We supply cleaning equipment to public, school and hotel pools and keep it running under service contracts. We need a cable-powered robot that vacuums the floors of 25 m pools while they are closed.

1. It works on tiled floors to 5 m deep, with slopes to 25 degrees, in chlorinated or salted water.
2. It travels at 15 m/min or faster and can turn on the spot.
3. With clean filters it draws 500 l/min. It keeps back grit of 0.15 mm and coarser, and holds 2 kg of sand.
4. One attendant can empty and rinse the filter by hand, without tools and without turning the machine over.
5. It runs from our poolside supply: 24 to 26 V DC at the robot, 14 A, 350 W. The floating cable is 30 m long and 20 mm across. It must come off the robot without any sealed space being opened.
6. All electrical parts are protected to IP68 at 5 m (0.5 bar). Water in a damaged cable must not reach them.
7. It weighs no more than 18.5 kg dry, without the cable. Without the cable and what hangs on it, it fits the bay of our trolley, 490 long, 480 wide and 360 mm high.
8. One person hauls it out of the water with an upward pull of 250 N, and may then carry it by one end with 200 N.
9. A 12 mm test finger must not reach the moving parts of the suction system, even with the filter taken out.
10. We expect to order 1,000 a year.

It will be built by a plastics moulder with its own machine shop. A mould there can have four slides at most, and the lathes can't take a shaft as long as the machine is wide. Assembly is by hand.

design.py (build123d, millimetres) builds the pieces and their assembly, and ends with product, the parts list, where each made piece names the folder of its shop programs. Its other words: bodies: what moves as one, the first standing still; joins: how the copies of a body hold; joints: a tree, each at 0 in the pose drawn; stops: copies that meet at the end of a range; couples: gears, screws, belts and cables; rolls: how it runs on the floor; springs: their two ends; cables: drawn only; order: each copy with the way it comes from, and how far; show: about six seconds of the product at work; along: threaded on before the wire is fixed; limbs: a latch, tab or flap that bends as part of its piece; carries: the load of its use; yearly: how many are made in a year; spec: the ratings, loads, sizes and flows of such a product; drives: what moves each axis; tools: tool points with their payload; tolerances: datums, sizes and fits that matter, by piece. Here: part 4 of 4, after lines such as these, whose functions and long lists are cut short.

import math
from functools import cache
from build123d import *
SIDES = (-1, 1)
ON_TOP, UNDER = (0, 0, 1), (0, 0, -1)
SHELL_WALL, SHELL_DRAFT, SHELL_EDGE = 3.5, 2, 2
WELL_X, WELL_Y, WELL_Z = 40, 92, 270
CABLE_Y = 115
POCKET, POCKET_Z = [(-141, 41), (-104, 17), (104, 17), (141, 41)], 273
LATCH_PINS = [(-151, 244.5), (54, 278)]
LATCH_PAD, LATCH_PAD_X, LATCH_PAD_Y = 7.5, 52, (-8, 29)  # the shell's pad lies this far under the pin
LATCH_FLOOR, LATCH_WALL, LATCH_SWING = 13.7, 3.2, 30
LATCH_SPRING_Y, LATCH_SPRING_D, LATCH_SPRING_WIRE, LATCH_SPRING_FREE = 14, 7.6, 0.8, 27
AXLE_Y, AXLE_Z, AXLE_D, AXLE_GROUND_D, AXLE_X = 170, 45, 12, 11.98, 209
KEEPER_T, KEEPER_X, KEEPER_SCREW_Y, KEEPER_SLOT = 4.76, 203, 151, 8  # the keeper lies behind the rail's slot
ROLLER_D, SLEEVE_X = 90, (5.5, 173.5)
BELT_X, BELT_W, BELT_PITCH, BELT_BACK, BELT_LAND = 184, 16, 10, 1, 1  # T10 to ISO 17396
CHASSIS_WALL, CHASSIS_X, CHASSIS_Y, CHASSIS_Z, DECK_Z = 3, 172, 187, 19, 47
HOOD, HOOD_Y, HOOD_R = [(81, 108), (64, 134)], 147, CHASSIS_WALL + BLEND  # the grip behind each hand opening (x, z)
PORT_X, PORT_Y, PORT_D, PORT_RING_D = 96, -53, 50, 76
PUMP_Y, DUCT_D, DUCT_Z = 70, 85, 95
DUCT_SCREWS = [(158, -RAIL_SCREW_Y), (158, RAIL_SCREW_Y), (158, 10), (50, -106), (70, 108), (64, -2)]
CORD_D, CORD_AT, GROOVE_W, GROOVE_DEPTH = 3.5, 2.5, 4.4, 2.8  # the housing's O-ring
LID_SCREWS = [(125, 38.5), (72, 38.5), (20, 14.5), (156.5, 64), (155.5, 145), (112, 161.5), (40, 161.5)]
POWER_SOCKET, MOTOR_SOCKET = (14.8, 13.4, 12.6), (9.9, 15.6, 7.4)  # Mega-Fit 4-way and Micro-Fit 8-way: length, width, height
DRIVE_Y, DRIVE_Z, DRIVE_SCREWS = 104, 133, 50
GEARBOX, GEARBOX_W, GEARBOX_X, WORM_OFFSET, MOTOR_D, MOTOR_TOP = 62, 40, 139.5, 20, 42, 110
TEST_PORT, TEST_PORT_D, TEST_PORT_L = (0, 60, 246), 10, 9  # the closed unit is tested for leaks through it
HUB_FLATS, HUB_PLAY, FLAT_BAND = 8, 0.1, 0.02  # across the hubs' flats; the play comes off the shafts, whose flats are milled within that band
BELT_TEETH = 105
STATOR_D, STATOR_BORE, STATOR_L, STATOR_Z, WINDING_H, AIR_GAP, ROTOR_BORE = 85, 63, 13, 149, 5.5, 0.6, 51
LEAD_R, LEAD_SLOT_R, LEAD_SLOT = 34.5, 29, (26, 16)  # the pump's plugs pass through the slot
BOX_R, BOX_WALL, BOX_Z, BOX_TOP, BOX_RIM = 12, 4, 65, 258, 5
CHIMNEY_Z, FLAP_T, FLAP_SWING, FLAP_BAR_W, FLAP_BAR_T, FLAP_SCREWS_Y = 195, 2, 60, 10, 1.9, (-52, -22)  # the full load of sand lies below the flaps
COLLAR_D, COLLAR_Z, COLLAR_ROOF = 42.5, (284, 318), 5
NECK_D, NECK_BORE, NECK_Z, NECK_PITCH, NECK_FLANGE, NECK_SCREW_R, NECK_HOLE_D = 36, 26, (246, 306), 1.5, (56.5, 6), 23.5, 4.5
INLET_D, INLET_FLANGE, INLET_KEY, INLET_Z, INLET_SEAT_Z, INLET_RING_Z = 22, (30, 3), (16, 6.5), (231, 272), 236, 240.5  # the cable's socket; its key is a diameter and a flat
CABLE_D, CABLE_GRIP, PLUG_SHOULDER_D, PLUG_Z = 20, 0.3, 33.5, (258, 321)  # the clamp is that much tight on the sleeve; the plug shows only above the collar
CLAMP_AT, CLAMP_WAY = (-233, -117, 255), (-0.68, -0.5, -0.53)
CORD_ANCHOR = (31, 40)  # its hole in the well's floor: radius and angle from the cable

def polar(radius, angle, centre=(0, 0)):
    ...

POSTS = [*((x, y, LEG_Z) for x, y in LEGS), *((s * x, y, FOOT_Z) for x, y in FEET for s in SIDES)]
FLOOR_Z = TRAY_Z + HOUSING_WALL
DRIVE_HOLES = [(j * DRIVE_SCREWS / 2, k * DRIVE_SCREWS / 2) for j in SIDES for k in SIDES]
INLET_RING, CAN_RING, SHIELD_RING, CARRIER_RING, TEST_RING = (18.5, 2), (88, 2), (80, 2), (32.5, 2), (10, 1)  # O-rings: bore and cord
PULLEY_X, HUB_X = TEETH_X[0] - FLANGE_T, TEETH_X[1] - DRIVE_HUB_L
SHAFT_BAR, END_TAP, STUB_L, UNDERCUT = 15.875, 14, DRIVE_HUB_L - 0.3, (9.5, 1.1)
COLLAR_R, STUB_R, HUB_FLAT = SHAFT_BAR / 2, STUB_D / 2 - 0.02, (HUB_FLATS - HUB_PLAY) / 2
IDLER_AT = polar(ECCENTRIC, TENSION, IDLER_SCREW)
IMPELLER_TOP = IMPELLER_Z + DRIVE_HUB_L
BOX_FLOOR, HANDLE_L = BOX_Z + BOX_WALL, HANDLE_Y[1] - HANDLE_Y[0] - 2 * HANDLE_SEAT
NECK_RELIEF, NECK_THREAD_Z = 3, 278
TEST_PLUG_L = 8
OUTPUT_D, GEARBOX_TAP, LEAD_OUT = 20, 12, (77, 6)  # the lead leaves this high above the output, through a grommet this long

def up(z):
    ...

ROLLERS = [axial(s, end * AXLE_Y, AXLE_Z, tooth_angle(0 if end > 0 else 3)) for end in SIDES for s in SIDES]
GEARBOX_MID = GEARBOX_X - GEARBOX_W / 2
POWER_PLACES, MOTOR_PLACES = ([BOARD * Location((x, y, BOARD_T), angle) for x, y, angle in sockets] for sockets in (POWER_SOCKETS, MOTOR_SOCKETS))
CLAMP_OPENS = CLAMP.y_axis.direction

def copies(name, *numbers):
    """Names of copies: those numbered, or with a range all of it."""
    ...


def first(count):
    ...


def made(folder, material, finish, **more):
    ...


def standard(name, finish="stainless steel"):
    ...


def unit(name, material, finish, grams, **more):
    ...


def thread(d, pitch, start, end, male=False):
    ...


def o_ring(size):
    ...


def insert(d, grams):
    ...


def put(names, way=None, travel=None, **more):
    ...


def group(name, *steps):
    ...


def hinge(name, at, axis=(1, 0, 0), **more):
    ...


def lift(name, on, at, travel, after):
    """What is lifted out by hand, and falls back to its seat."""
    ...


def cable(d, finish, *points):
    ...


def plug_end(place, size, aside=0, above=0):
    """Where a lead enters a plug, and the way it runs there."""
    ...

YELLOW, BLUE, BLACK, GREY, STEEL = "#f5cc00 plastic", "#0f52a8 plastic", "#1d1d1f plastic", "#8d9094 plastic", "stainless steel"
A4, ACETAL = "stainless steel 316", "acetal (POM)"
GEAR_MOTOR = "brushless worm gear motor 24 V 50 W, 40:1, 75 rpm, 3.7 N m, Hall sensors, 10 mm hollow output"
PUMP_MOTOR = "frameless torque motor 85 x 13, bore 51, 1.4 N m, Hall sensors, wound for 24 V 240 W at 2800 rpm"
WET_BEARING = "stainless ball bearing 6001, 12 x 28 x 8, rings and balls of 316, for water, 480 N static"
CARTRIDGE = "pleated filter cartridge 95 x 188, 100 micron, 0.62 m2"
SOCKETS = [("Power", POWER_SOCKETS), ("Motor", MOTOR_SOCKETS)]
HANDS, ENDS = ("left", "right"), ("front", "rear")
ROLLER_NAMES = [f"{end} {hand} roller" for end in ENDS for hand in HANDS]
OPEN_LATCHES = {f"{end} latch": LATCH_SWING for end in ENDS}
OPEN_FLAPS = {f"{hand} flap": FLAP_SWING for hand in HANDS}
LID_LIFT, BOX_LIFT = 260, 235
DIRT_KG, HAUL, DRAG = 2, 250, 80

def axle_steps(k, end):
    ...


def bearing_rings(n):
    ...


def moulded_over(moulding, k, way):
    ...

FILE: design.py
def output_steps(k, side):
    """Each bearing is pressed on by its inner ring, and the spindle then slides into the carrier."""
    out, back, hand, screws, pair = (side, 0, 0), (-side, 0, 0), HANDS[k - 1], range(4 * k - 3, 4 * k + 1), range(2 * k - 1, 2 * k + 1)
    return [put(copies("Output insert", screws), out, 15),
            group(f"{hand} motor", put([f"Gear motor-{k}", f"Gear motor output-{k}"]), put(f"Torque arm-{k}", back, 10), put(copies("Arm bolt", pair), back, 15)), put(f"@{hand} motor", ON_TOP, 130),
            group(f"{hand} output", put(f"Output plate-{k}"), put(f"Seal carrier-{k}", back, 25), *(put(f"Shaft seal-{n}", out, 20) for n in pair),
                  group(f"{hand} spindle", put(f"Drive shaft-{k}"), put(bearing_rings(pair[0]), back, 50), put(f"Support ring-{k}", out, 45), put(bearing_rings(pair[1]), out, 45)),
                  put(f"@{hand} spindle", back, 60), put(f"Carrier clip-{k}", back, 45), put(f"Carrier ring-{k}", back, 50)),
            put(f"@{hand} output", out, 60), put(copies("Output screw", screws), out, 35), put(copies("Arm screw", pair), ON_TOP, 20),
            *moulded_over(f"Drive pulley-{k}", k, out), put(f"Pulley disc-{k}", out, 10), put(f"Pulley screw-{k}", out, 15),
            put(f"Idler-{k}", out, 40), put(f"Eccentric-{k}", out, 45), put(f"Idler screw-{k}", out, 55), put(f"Idler nut-{k}", back, 10)]


def latch_steps(k, rocker_copy):
    name = f"{ENDS[k - 1]} latch"
    return [put(f"Latch spring-{k}", ON_TOP, 25),
            group(name, put(f"Latch bracket-{k}"), put(copies("Bracket nut", 2 * k - 1, 2 * k), ON_TOP, 5), put(rocker_copy, ON_TOP, 20), put(f"Latch pin-{k}", (-1, 0, 0), 75), put(copies("Latch clip", 2 * k - 1, 2 * k), (0, -1, 0), 8)),
            put(f"@{name}", ON_TOP, 40), put(copies("Bracket screw", 2 * k - 1, 2 * k), UNDER, 15)]


# The sleeve's arch is slack when the lifting cord is taut, so that the cord takes the robot's weight off the plug
SLEEVE_PATH = [((0, CABLE_Y, PLUG_Z[1]), ON_TOP), ((-70, 140, 388), (-0.95, 0.3, 0)), ((-180, 95, 355), (-0.3, -0.9, -0.35)), ((-198, -70, 289), (-0.4, -0.8, -0.45)), (CLAMP_AT, CLAMP_WAY),
               ((-317, -177, 198), (-0.7, -0.45, -0.55)), ((-430, -205, 80), (-0.7, 0, -0.7)), ((-580, -150, CABLE_D / 2), (-0.8, 0.6, 0))]
LEAD_Y = DRIVE_Y + WORM_OFFSET - MOTOR_D / 2 - LEAD_OUT[1]
SERVICE_LOOP = [((16, 115, 216.5), (1, 0, 0)), ((40, 113, 218), (1, 0, 0)), ((54.5, 127.5, 220), (0, 1, 0)), ((40, 142, 220), (-1, 0, 0)), ((20, 142, 219), (-1, 0, 0))]  # lets the cover be lifted to reach the plugs
MOTOR_LOOP = [((109, 70, 210), (0, -1, 0)), ((124, 55, 212), (1, 0, 0)), ((139, 70, 215), (0, 1, 0)), ((124, 85, 217), (-1, 0, 0))]  # slack for unplugging


def core(d, finish, row, aside):
    """One core of the floating cable, from its far end to its plug, and on from the socket to the board; row 1 is the lower one."""
    sleeve, inlet = ([(Vector(at) - (row * 3, aside, 0), -Vector(way)) for at, way in path] for path in (SLEEVE_PATH[::-1], [((0, CABLE_Y, INLET_Z[0]), ON_TOP)]))
    loop = [(Vector(at) + Vector(way).cross(Vector(ON_TOP)) * aside - (0, 0, row * 3), way) for at, way in SERVICE_LOOP]
    return [cable(d, finish, *sleeve), cable(d, finish, *inlet, *loop, plug_end(POWER_PLACES[0], POWER_SOCKET, aside, -row * 2.85))]


product = {
    "name": "Commercial pool cleaning robot",
    "yearly": 1000,
    "pieces": {
        "Chassis": made("chassis", "ABS", "#ecebe4 plastic"),
        "Duct plate": made("duct_plate", A4, STEEL),
        "Duct gasket": made("duct_gasket", "foam", "black rubber"),
        "Mouth gasket": made("mouth_gasket", "foam", "black rubber"),
        "Shell": made("shell", "ASA", YELLOW),
        "Lid": made("lid", "ASA", BLUE),
        "Bumper": made("bumper", "PP", BLACK),
        "Rail": made("rail", "PP-GF30", BLACK),
        "Axle": made("axle", A4, STEEL),
        "Axle keeper": made("axle_keeper", A4, STEEL),
        "Axle spacer": made("axle_spacer", ACETAL, BLACK),
        "Roller pulley": made("roller_pulley", "PBT-GF30", BLACK),
        "Belt ring": made("belt_ring", ACETAL, BLACK),
        "Roller hub": made("roller_hub", "PBT-GF30", BLACK),
        "Roller tube": made("roller_tube", "PVC", "light grey plastic"),
        "Roller sleeve": made("roller_sleeve", "foam", "#38383a rubber"),  # closed-cell EPDM, like the gaskets
        "Drive housing": made("drive_housing", "PBT-GF30", GREY),
        "Housing cover": made("housing_cover", "PBT-GF30", GREY, threads=[thread(TEST_PORT_D, 1, TEST_PORT, (*TEST_PORT[:2], TEST_PORT[2] - TEST_PORT_L))]),
        "Drive shaft": made("drive_shaft", A4, STEEL),
        "Torque arm": made("torque_arm", A4, STEEL),
        "Seal carrier": made("seal_carrier", A4, STEEL),
        "Drive hub": made("drive_hub", A4, STEEL),
        "Output plate": made("output_plate", A4, STEEL),
        "Drive pulley": made("drive_pulley", "PBT-GF30", BLACK),
        "Pulley disc": made("pulley_disc", A4, STEEL),
        "Idler": made("idler", ACETAL, BLACK),
        "Eccentric": made("eccentric", A4, STEEL),
        "Lower shield": made("lower_shield", "PBT-GF30", BLACK),
        "Upper shield": made("upper_shield", "PBT-GF30", BLACK),
        "Pump can": made("pump_can", A4, STEEL),
        "Pump shaft": made("pump_shaft", A4, STEEL),
        "Rotor hub": made("rotor_hub", "aluminium 6061-T6", "aluminium"),
        "Impeller": made("impeller", "PA6-GF30", BLACK),
        "Board": made("board", "FR4", "green"),
        "Cable neck": made("cable_neck", ACETAL, BLACK, threads=[thread(NECK_D, NECK_PITCH, (0, 0, NECK_Z[1]), (0, 0, NECK_THREAD_Z), True)]),
        "Cable collar": made("cable_collar", ACETAL, "#e4e8e0 plastic", threads=[thread(NECK_D, NECK_PITCH, (0, 0, COLLAR_Z[0]), (0, 0, COLLAR_Z[1] - COLLAR_ROOF - NECK_RELIEF / 2))]),
        "Cable clamp": made("cable_clamp", "PP", BLACK),
        "Grip": made("grip", "PVC", BLACK),
        "Latch": made("latch", ACETAL, BLACK),
        "Lid hook": made("lid_hook", ACETAL, BLACK),
        "Latch bracket": made("latch_bracket", A4, STEEL),
        "Latch pin": made("latch_pin", A4, STEEL),
        "Latch spring": made("latch_spring", "stainless steel 304", STEEL),  # 316 would last longer in brine
        "Filter box": made("filter_box", "ASA", YELLOW),
        "Box gasket": made("box_gasket", "foam", "black rubber"),
        "Port gasket": made("port_gasket", "foam", "black rubber"),
        "Flap": made("flap", "silicone", "#d9dde0 rubber"),
        "Flap bar": made("flap_bar", A4, STEEL),
        "Box handle": made("box_handle", ACETAL, BLACK),
        "Belt": unit(f"timing belt T10, {BELT_W} wide, endless, {BELT_TEETH * BELT_PITCH} long, {BELT_TEETH} teeth", "rubber, polyurethane with aramid cords", "#b7bac6 rubber", 75),
        "Lifting cord": unit("braided polyester cord 5 mm", "polyester fabric", "#e6e0cc fabric", 9),
        "Gear motor": unit(GEAR_MOTOR, "aluminium and steel", "#55585c paint", 1200,
                           threads=[thread(6, 1, (y, z, s * GEARBOX_W / 2), (y, z, s * (GEARBOX_W / 2 - GEARBOX_TAP))) for y, z in DRIVE_HOLES for s in SIDES]),
        "Gear motor output": unit(GEAR_MOTOR, "steel", "steel", 100),
        "Stator": unit(PUMP_MOTOR, "laminated silicon steel", "steel", 164),
        "Windings": unit(PUMP_MOTOR, "copper, potted", "copper", 168),
        "Hall board": unit(PUMP_MOTOR, "glass-epoxy board", "green", 3.5),
        "Rotor": unit(PUMP_MOTOR, "steel ring with neodymium magnets", "nickel", 120),
        "Bearing inner": standard("BEARING 6001", "steel"),
        "Bearing outer": standard("BEARING 6001", "steel"),
        "Roller bearing inner": unit(WET_BEARING, A4, STEEL, 6),
        "Roller bearing outer": unit(WET_BEARING, A4, STEEL, 14),
        "Shaft seal": unit("pressure shaft seal 12 x 22 x 6, type BABSL, FKM, stainless spring, 3 bar at 3000 rpm", "rubber FKM", "brown rubber", 3.6),
        "Support ring": unit("support ring DIN 988 S 20 x 28 x 2, stainless", "stainless spring steel 301", STEEL, 4.7),
        "Carrier clip": unit("bore circlip DIN 472 28 x 1.2, groove 29.4 x 1.3, stainless", "stainless spring steel 301", STEEL, 1.8),
        "Axle pin": unit("slotted spring pin ISO 8752 2 x 16, stainless", "stainless spring steel 301", STEEL, 0.24),
        "Test plug": unit("screw plug DIN908 M10x1, stainless", A4, STEEL, 7, threads=[thread(TEST_PORT_D, 1, (0, 0, 0), (0, 0, -TEST_PLUG_L), True)]),
        "Cable socket": unit("potted bulkhead socket, 4 poles, 20 A, IP68 open or mated, keyed, with leads", "PPS-GF40", BLACK, 24),
        "Cable plug": unit("underwater plug, 4 poles, 20 A, IP68, moulded on the floating cable, 600 N", "PPS-GF40", "#4f9a78 plastic", 42),
        "Wave washer": unit("wave spring washer for bearing 6001, 27.6 x 23 x 0.3, 40 N", "spring steel", "bright steel", 0.4, flexible=True),
        "Housing seal": unit(f"O-ring 250 x {CORD_D}, EPDM", "rubber EPDM", "black rubber", 9),
        "Carrier ring": o_ring(CARRIER_RING),
        "Test ring": o_ring(TEST_RING),
        "Can ring": o_ring(CAN_RING),
        "Shield ring": o_ring(SHIELD_RING),
        "Socket ring": o_ring(INLET_RING),
        **{name: unit("umbrella check valve 22 mm, silicone, no preload, for a 3 mm wall", "silicone", "#d9dde0 rubber", 0.7) for name in ("Vent valve", "Drain valve")},
        "Tie sleeve": unit("spacer sleeve M5, 8 x 5.3 x 30, stainless", A4, STEEL, 6.7),
        "Power socket": unit("Mega-Fit 4-way right-angle header, 23 A", "PA6", BLACK, 4),
        "Power plug": unit("Mega-Fit 4-way keyed plug with crimp contacts, 23 A", "PA6", "white plastic", 4),
        "Motor socket": unit("Micro-Fit 8-way right-angle header, 8 A", "PA6", BLACK, 2),
        "Motor plug": unit("Micro-Fit 8-way keyed plug with crimp contacts, 8 A", "PA6", "white plastic", 2),
        "Cartridge foot": unit(CARTRIDGE, "rubber, polyurethane", "#0f52a8 rubber", 42),
        "Cartridge pleats": unit(CARTRIDGE, "polyester fabric", "white fabric", 130),
        "Cartridge cap": unit(CARTRIDGE, "PP", BLUE, 45),
        **{name: standard("TAPPING 3.5x9.5") for name in ("Board screw", "Arm screw")},
        "Flap screw": standard("TAPPING 3.5x13"),
        "Bracket screw": standard("ISO7380 M4x8"),
        "Bracket nut": standard("CLINCH M4"),
        "Pump screw": standard("TAPPING 4.2x13"),
        **{name: standard("TAPPING 4.2x16") for name in ("Duct screw", "Cover screw", "Neck screw")},
        **{name: standard("TAPPING 4.8x19") for name in ("Bumper screw", "Rail screw", "Unit screw")},
        # Screws in metal threads get a medium thread locker, which no join names
        "Keeper screw": standard("ISO7380 M5x10"),
        **{name: standard("ISO7380 M5x12") for name in ("Pulley screw", "Impeller screw")},
        "Handle screw": standard("ISO7380 M5x16"),
        "Shell screw": standard("ISO7380 M6x16"),
        **{name: standard("ISO7380 M6x12") for name in ("Output screw", "Arm bolt")},
        "Idler screw": standard("ISO7380 M6x50"),
        "Tie screw": standard("ISO4762 M5x45"),
        "Clamp screw": standard("ISO4762 M4x12"),
        "Clamp nut": standard("ISO4032 M4"),
        "Idler nut": standard("ISO7040 M6"),
        "Keeper washer": standard("ISO7089 M5"),
        "Impeller washer": unit("large washer ISO7093 M5, 15 x 1.2, stainless", A4, STEEL, 1.5),
        "Shell washer": standard("ISO7089 M6"),
        "Handle washer": unit("large or penny washer M5, 20 x 1.2, stainless", A4, STEEL, 2.8),
        "Latch clip": standard("DIN6799 3.2"),
        **{name: insert(6, 2) for name in ("Shell insert", "Output insert")},
        "Tie insert": insert(5, 1.2),
    },
    "tolerances": {name: {"features": [{"at": [s * HUB_FLAT, 0, z], "place": FLAT_BAND} for s in SIDES]} for name, z in (("Drive shaft", HUB_X + STUB_L / 2), ("Pump shaft", IMPELLER_TOP - STUB_L / 2))},
    "bodies": {
        "frame": ["Chassis-1"],
        **{f"{hand} drive": [*(f"{name}-{k}" for name in ("Gear motor output", "Drive shaft", "Drive hub", "Drive pulley", "Pulley disc", "Pulley screw")), *copies("Bearing inner", 2 * k - 1, 2 * k)] for k, hand in enumerate(HANDS, 1)},
        **{f"{hand} idler": [f"Idler-{k}"] for k, hand in enumerate(HANDS, 1)},
        **{roller: [*(f"{name}-{k}" for name in ("Roller pulley", "Belt ring", "Roller hub", "Roller tube", "Roller sleeve")), *copies("Roller bearing outer", 2 * k - 1, 2 * k)] for k, roller in enumerate(ROLLER_NAMES, 1)},
        "pump": ["Pump shaft-1", "Rotor hub-1", "Rotor-1", "Drive hub-3", "Impeller-1", "Impeller washer-1", "Impeller screw-1", *copies("Bearing inner", 5, 6)],
        "front latch": ["Latch-1"],
        "rear latch": ["Lid hook-1"],
        "lid": ["Lid-1", "Vent valve-1"],
        "filter box": ["Filter box-1", "Box gasket-1", "Flap-1", "Flap bar-1", "Box handle-1", *(c for name in ("Flap screw", "Handle washer", "Handle screw") for c in copies(name, 1, 2))],
        **{f"{hand} cartridge": [f"Cartridge {name}-{k}" for name in ("foot", "pleats", "cap")] for k, hand in enumerate(HANDS, 1)},
    },
    "joins": [
        *([f"Shell insert-{k}", "Chassis-1", "press"] for k in first(4)),  # melted in
        *([f"Tie insert-{k}", "Lower shield-1", "press"] for k in first(4)),  # melted in
        *([f"Output insert-{k}", "Drive housing-1", "press"] for k in first(8)),  # melted in
        *([f"Bracket nut-{k}", f"Latch bracket-{(k + 1) // 2}", "press"] for k in first(4)),
        *([f"Roller {name}-{k}", f"Roller tube-{k}", "glue"] for name in ("sleeve", "hub", "pulley") for k in first(4)),
        *([f"Roller bearing outer-{2 * k - n}", f"Roller {name}-{k}", "press"] for name, n in (("hub", 1), ("pulley", 0)) for k in first(4)),
        *([f"{name}-{k}", f"{seat}-{(k + 1) // 2}", "press"] for name, seat in (("Bearing inner", "Drive shaft"), ("Shaft seal", "Seal carrier")) for k in first(4)),
        *(join for k in first(2) for join in ([f"Seal carrier-{k}", f"Output plate-{k}", "press"], [f"Carrier clip-{k}", f"Seal carrier-{k}", "snap"], [f"Axle pin-{k}", f"Axle-{k}", "press"])),
        *([moulding, f"Drive hub-{k}", "overmould"] for k, moulding in enumerate(("Drive pulley-1", "Drive pulley-2", "Impeller-1"), 1)),
        ["Bearing outer-5", "Lower shield-1", "glue"], *(join for k in (5, 6) for join in ([f"Shaft seal-{k}", "Lower shield-1", "press"], [f"Bearing inner-{k}", "Pump shaft-1", "press"])),
        ["Rotor hub-1", "Pump shaft-1", "press"], ["Rotor-1", "Rotor hub-1", "glue"], ["Stator-1", "Pump can-1", "glue"],
        *([f"{name} socket-{k}", "Board-1", "solder"] for name, places in SOCKETS for k in first(len(places))),
        *([f"{name} plug-{k}", f"{name} socket-{k}", "press"] for name, places in SOCKETS for k in first(len(places))),  # each is pushed in and held by its own latch
        ["Box gasket-1", "Filter box-1", "glue"], *([f"Port gasket-{k}", "Chassis-1", "glue"] for k in first(2)), *([f"{name} gasket-1", "Duct plate-1", "glue"] for name in ("Duct", "Mouth")),
        ["Vent valve-1", "Lid-1", "snap"], *([f"Drain valve-{k}", "Duct plate-1", "snap"] for k in first(2)),
        ["Lifting cord-1", "Shell-1", "tie"], ["Lifting cord-1", "Grip-1", "tie"],
        *([f"Cable clamp-{k}", "Lifting cord-1", "clamp"] for k in first(2)),
    ],
    "joints": [
        *(hinge(f"{hand} drive", (s * BELT_X, DRIVE_Y, DRIVE_Z)) for hand, s in zip(HANDS, SIDES)),
        *(hinge(f"{hand} idler", (s * BELT_X, *IDLER_AT)) for hand, s in zip(HANDS, SIDES)),
        *(hinge(name, (roller * up(SLEEVE_X[1] / 2)).position) for name, roller in zip(ROLLER_NAMES, ROLLERS)),
        hinge("pump", (0, PUMP_Y, STATOR_Z), ON_TOP),
        *(hinge(f"{end} latch", (0, *pin), (-1, 0, 0), range=[0, LATCH_SWING]) for end, pin in zip(ENDS, LATCH_PINS)),
        lift("lid", "frame", (0, PORT_Y, BOX_TOP), LID_LIFT, OPEN_LATCHES),  # the latches hold it shut; it is tilted out from under the rear one, not lifted straight
        lift("filter box", "frame", (0, PORT_Y, BOX_Z), BOX_LIFT, {**OPEN_LATCHES, "lid": LID_LIFT}),
        *(lift(f"{hand} cartridge", "filter box", (s * PORT_X, PORT_Y, BOX_FLOOR), 200, {**OPEN_LATCHES, "lid": LID_LIFT}) for hand, s in zip(HANDS, SIDES)),
    ],
    "stops": [{"joint": f"{end} latch", "at": at, "between": [rocker_copy, f"Latch bracket-{k}"]} for k, (end, rocker_copy) in enumerate(zip(ENDS, ("Latch-1", "Lid hook-1")), 1) for at in (0, LATCH_SWING)],
    "springs": [{"copy": f"Latch spring-{k}", "from": ["frame", [0, y + LATCH_SPRING_Y, z - LATCH_PAD]], "to": [f"{end} latch", [0, y + LATCH_SPRING_Y, z + LATCH_FLOOR]]}
                for k, (end, (y, z)) in enumerate(zip(ENDS, LATCH_PINS), 1)],
    "limbs": [{"name": f"{hand} flap", "of": "Flap-1", "box": [[min(s * FLAP_BAR_W / 2, s * PORT_X), -PORT_X, -1], [max(s * FLAP_BAR_W / 2, s * PORT_X), 0, FLAP_T + 1]],
               "at": [s * FLAP_BAR_W / 2, PORT_Y, CHIMNEY_Z + FLAP_T], "axis": [0, -s, 0], "range": [0, FLAP_SWING]} for hand, s in zip(HANDS, SIDES)],
    "couples": [
        *({"follows": roller, "drive": f"{HANDS[k % 2]} drive", "between": [f"Roller pulley-{k + 1}", f"Drive pulley-{k % 2 + 1}"], "belt": f"Belt-{k % 2 + 1}"} for k, roller in enumerate(ROLLER_NAMES)),
        *({"follows": f"{hand} idler", "drive": f"{hand} drive", "between": [f"Idler-{k}", f"Drive pulley-{k}"], "belt": f"Belt-{k}", "crossed": True} for k, hand in enumerate(HANDS, 1)),
    ],
    "rolls": {"along": [0, -1, 0], "wheels": [[roller, f"Roller sleeve-{k}"] for k, roller in enumerate(ROLLER_NAMES, 1)], "driven_by": ROLLER_NAMES[-1]},  # all four are driven, and it steers by running its sides apart
    "drives": [
        *({"joint": f"{hand} drive", "by": [f"Gear motor-{k}", f"Gear motor output-{k}"], "rated": 3.7, "peak": 6, "speed": 450, "brake": False} for k, hand in enumerate(HANDS, 1)),
        {"joint": "pump", "by": ["Stator-1", "Rotor-1"], "rated": 0.7, "peak": 1.4, "speed": 16800, "brake": False},
    ],
    "tools": [{"on": "Filter box-1", "at": [0, PORT_Y, CHIMNEY_Z], "payload_kg": DIRT_KG}],
    "carries": [{"on": ["Filter box-1"], "newtons": 10 * DIRT_KG}],
    # Supply: 24 to 26 V DC at the robot, 14 A, from the isolated poolside box, whose stop key opens the relay in this line; on the board a 20 A fuse and a surge diode, then 5 V 0.5 A (step-down) and 3.3 V.
    # Floating cable: two 4 mm2 cores and an RS-485 pair, to the cable plug, and from the cable socket to power plug 1. The box makes up the 3.7 V that its 30 m lose; only its first metre is drawn
    # Pump motor, 10 A: three half bridges, three 2.5 mm2 phase leads to power plug 2; its Hall sensors and thermistor, 5 V, to motor plug 3.
    # Gear motors, 2 A and 5 A peak: three half bridges each; phases and Hall sensors in one 8-core lead, to motor plugs 1 and 2.
    # Each half bridge has a gate driver that holds both its transistors off, and each motor a shunt with an amplifier: a wall, a blocked intake and running dry are felt in the current.
    # The gyro, the accelerometer and a humidity sensor, which tells of a leak, are on the board. The worms' drag and the shorted windings hold the robot, so there is no brake.
    "cables": [
        cable(CABLE_D, "#6c695c rubber", *SLEEVE_PATH),
        *core(3.8, "red rubber", 1, -2.85), *core(3.8, "black rubber", 1, 2.85), *core(2, "white rubber", -1, -2.85), *core(2, "blue rubber", -1, 2.85),
        *(cable(5, "grey rubber", ((s * GEARBOX_MID, LEAD_Y, DRIVE_Z + LEAD_OUT[0]), (0, -1, 0)), *(((s * x, y, z), (s * u, v, w)) for (x, y, z), (u, v, w) in MOTOR_LOOP), plug_end(place, MOTOR_SOCKET))
          for s, place in zip(SIDES, MOTOR_PLACES)),
        *(cable(3, finish, ((x, PUMP_Y - LEAD_R, STATOR_Z + STATOR_L + WINDING_H), ON_TOP), ((x, PUMP_Y - LEAD_R, FLOOR_Z), ON_TOP), plug_end(POWER_PLACES[1], POWER_SOCKET, aside, above))
          for finish, x, aside, above in (("red rubber", -6, -2.85, -2.85), ("yellow rubber", -2.5, -2.85, 2.85), ("black rubber", 1, 2.85, -2.85))),
        cable(3.5, "grey rubber", ((6, PUMP_Y - LEAD_R, STATOR_Z + STATOR_L + WINDING_H + 1), ON_TOP), ((6, PUMP_Y - LEAD_R, FLOOR_Z - 2), ON_TOP), plug_end(MOTOR_PLACES[2], MOTOR_SOCKET)),
    ],
    "order": [
        put("Chassis-1"), put(copies("Shell insert", first(4)), ON_TOP, 15), put(copies("Port gasket", 1, 2), ON_TOP, 10),

        group("drive unit",
              put("Drive housing-1"),
              group("pump motor",
                    put("Lower shield-1"), put(copies("Tie insert", first(4)), ON_TOP, 15), put("Shaft seal-5", ON_TOP, 50), put("Shaft seal-6", ON_TOP, 50), put("Can ring-1", ON_TOP, 12), put("Pump can-1", ON_TOP, 12),
                    group("spindle", put("Pump shaft-1"), put("Rotor hub-1", ON_TOP, 50), put(bearing_rings(5), UNDER, 55), put(bearing_rings(6), ON_TOP, 15)),
                    put("@spindle", ON_TOP, 125), put(["Stator-1", "Windings-1", "Hall board-1", "Rotor-1"], ON_TOP, 50),
                    put("Wave washer-1", ON_TOP, 10), put("Can ring-2", ON_TOP, 10), put(copies("Tie sleeve", first(4)), ON_TOP, 45), put("Upper shield-1", ON_TOP, 20),
                    put(copies("Tie screw", first(4)), ON_TOP, 60), put("Shield ring-1", ON_TOP, 10), *moulded_over("Impeller-1", 3, UNDER), put("Impeller washer-1", UNDER, 15), put("Impeller screw-1", UNDER, 25)),
              put("@pump motor", UNDER, 110), put(copies("Pump screw", first(4)), ON_TOP, 35),
              *output_steps(1, -1), *output_steps(2, 1),
              group("controller", put("Board-1"), put([*copies("Power socket", 1, 2), *copies("Motor socket", first(3))], ON_TOP, 10)),
              put("@controller", ON_TOP, 40), put(copies("Board screw", first(4)), ON_TOP, 25),
              *(put(f"{name} plug-{k}", [round(v) for v in place.x_axis.direction], size[0]) for name, places, size in (("Power", POWER_PLACES, POWER_SOCKET), ("Motor", MOTOR_PLACES, MOTOR_SOCKET)) for k, place in enumerate(places, 1)),
              put("Housing seal-1", ON_TOP, 35),
              group("cover", put("Housing cover-1"), group("inlet", put("Cable socket-1"), put("Socket ring-1", UNDER, 15)), put("@inlet", ON_TOP, 20), put("Cable neck-1", ON_TOP, 35), put(copies("Neck screw", first(4)), ON_TOP, 20)),
              put("@cover", ON_TOP, 40), put(copies("Cover screw", first(2 * len(LID_SCREWS))), ON_TOP, 45),
              put("Test ring-1", ON_TOP, 10), put("Test plug-1", ON_TOP, 15)),  # after the leak test
        put("@drive unit", ON_TOP, 100), put(copies("Unit screw", first(len(POSTS))), UNDER, 105),
        group("floor", put("Duct plate-1"), put(copies("Drain valve", 1, 2), UNDER, 12), put(["Duct gasket-1", "Mouth gasket-1"], ON_TOP, 10)), put("@floor", UNDER, 15), put(copies("Duct screw", first(2 * len(DUCT_SCREWS))), UNDER, 20),
        *axle_steps(1, -1), *axle_steps(2, 1),
        put(copies("Belt", 1, 2), in_place="wound"),  # endless: slipped over the flanges from the side with the idler off, then tightened by the eccentric
        *(step for k, s in enumerate(SIDES, 1) for step in (put(f"Rail-{k}", (s, 0, 0), 45), put(f"Keeper washer-{k}", (s, 0, 0), 10), put([*copies("Rail screw", 2 * k - 1, 2 * k), f"Keeper screw-{k}"], (s, 0, 0), 25))),
        group("shell", put("Shell-1"), *latch_steps(1, "Latch-1"), *latch_steps(2, "Lid hook-1")),
        put("@shell", ON_TOP, 300), put(copies("Shell washer", first(4)), ON_TOP, 60), put(copies("Shell screw", first(4)), ON_TOP, 70),
        *(step for k, s in enumerate(SIDES, 1) for step in (put(f"Bumper-{k}", (0, s, 0), 70), put(copies("Bumper screw", 2 * k - 1, 2 * k), (0, s, 0), 35))),
        put("Cable plug-1", ON_TOP, 70), put("Cable collar-1", ON_TOP, 45),
        put("Cable clamp-1", CLAMP_OPENS, 30), put("Cable clamp-2", -CLAMP_OPENS, 30), put(copies("Clamp nut", 1, 2), -CLAMP_OPENS, 30),
        put("Grip-1", (0, -1, 0), 30), put("Lifting cord-1", in_place="tied"),  # fed down through the well, knotted in the filter box's bay, and drawn back
        put(copies("Clamp screw", 1, 2), CLAMP_OPENS, 35),
        group("box", put("Filter box-1"), put("Flap-1", ON_TOP, 75), put("Flap bar-1", ON_TOP, 75), put(copies("Flap screw", 1, 2), ON_TOP, 80), put("Box gasket-1", ON_TOP, 10), put("Box handle-1", ON_TOP, 35),
              *(step for k, s in enumerate(SIDES, 1) for step in (put(f"Handle washer-{k}", (0, s, 0), 10), put(f"Handle screw-{k}", (0, s, 0), 15)))),
        put("@box", ON_TOP, BOX_LIFT + 15),
        *(put([f"Cartridge {name}-{k}" for name in ("foot", "pleats", "cap")], ON_TOP, 220) for k in first(2)),
        group("lid", put("Lid-1"), put("Vent valve-1", ON_TOP, 25)), put("@lid", ON_TOP, 60),  # with both latches swung back
    ],
    "show": [
        {"move": {"pump": -360, **OPEN_FLAPS}, "seconds": 0.4, "steady": True},
        {"move": {"left drive": 540, "right drive": 540, "pump": -2340}, "seconds": 2, "steady": True},
        {"move": {"left drive": 0, "right drive": 0, "pump": -4320}, "seconds": 2, "steady": True},
        {"move": {**dict.fromkeys(OPEN_FLAPS, 0), **OPEN_LATCHES}, "seconds": 0.4},
        {"move": {"lid": LID_LIFT}, "seconds": 0.8},
        {"move": {"filter box": 180}, "seconds": 0.8},
    ],
    "spec": {"size": [440, 430, 290], "grams": 16500, "volts": 24, "watts": 350, "ip": 68,
             "loads": [{"on": "Chassis-1", "newtons": 200, "way": list(ON_TOP), "at": [0, 15 - CHASSIS_Y, HOOD[1][1] - CHASSIS_WALL]}, {"in": "Drive housing-1", "bar": 0.5},
                       {"on": "Cable plug-1", "newtons": HAUL, "way": list(ON_TOP), "at": [0, CABLE_Y, PLUG_Z[1]]},
                       {"on": "Cable collar-1", "newtons": HAUL, "way": [0, 1, 0], "at": [0, CABLE_Y, COLLAR_Z[1]]},
                       {"on": "Axle keeper-2", "newtons": DRAG, "way": [1, 0, 0], "at": [KEEPER_X, -AXLE_Y, AXLE_Z]},
                       {"on": "Shell-1", "newtons": HAUL, "way": list(ON_TOP), "at": [*polar(*CORD_ANCHOR, (0, CABLE_Y)), WELL_Z - SHELL_WALL]},
                       *({"joint": f"{hand} drive", "newton_metres": 6} for hand in HANDS)],
             "flows": [{"of": "water", "bar": 0.17, "in": [20, -37, CHASSIS_Z], "out": [0, (POCKET[0][1] + POCKET[1][1]) / 2, POCKET_Z - 1], "open": OPEN_FLAPS}]},
}
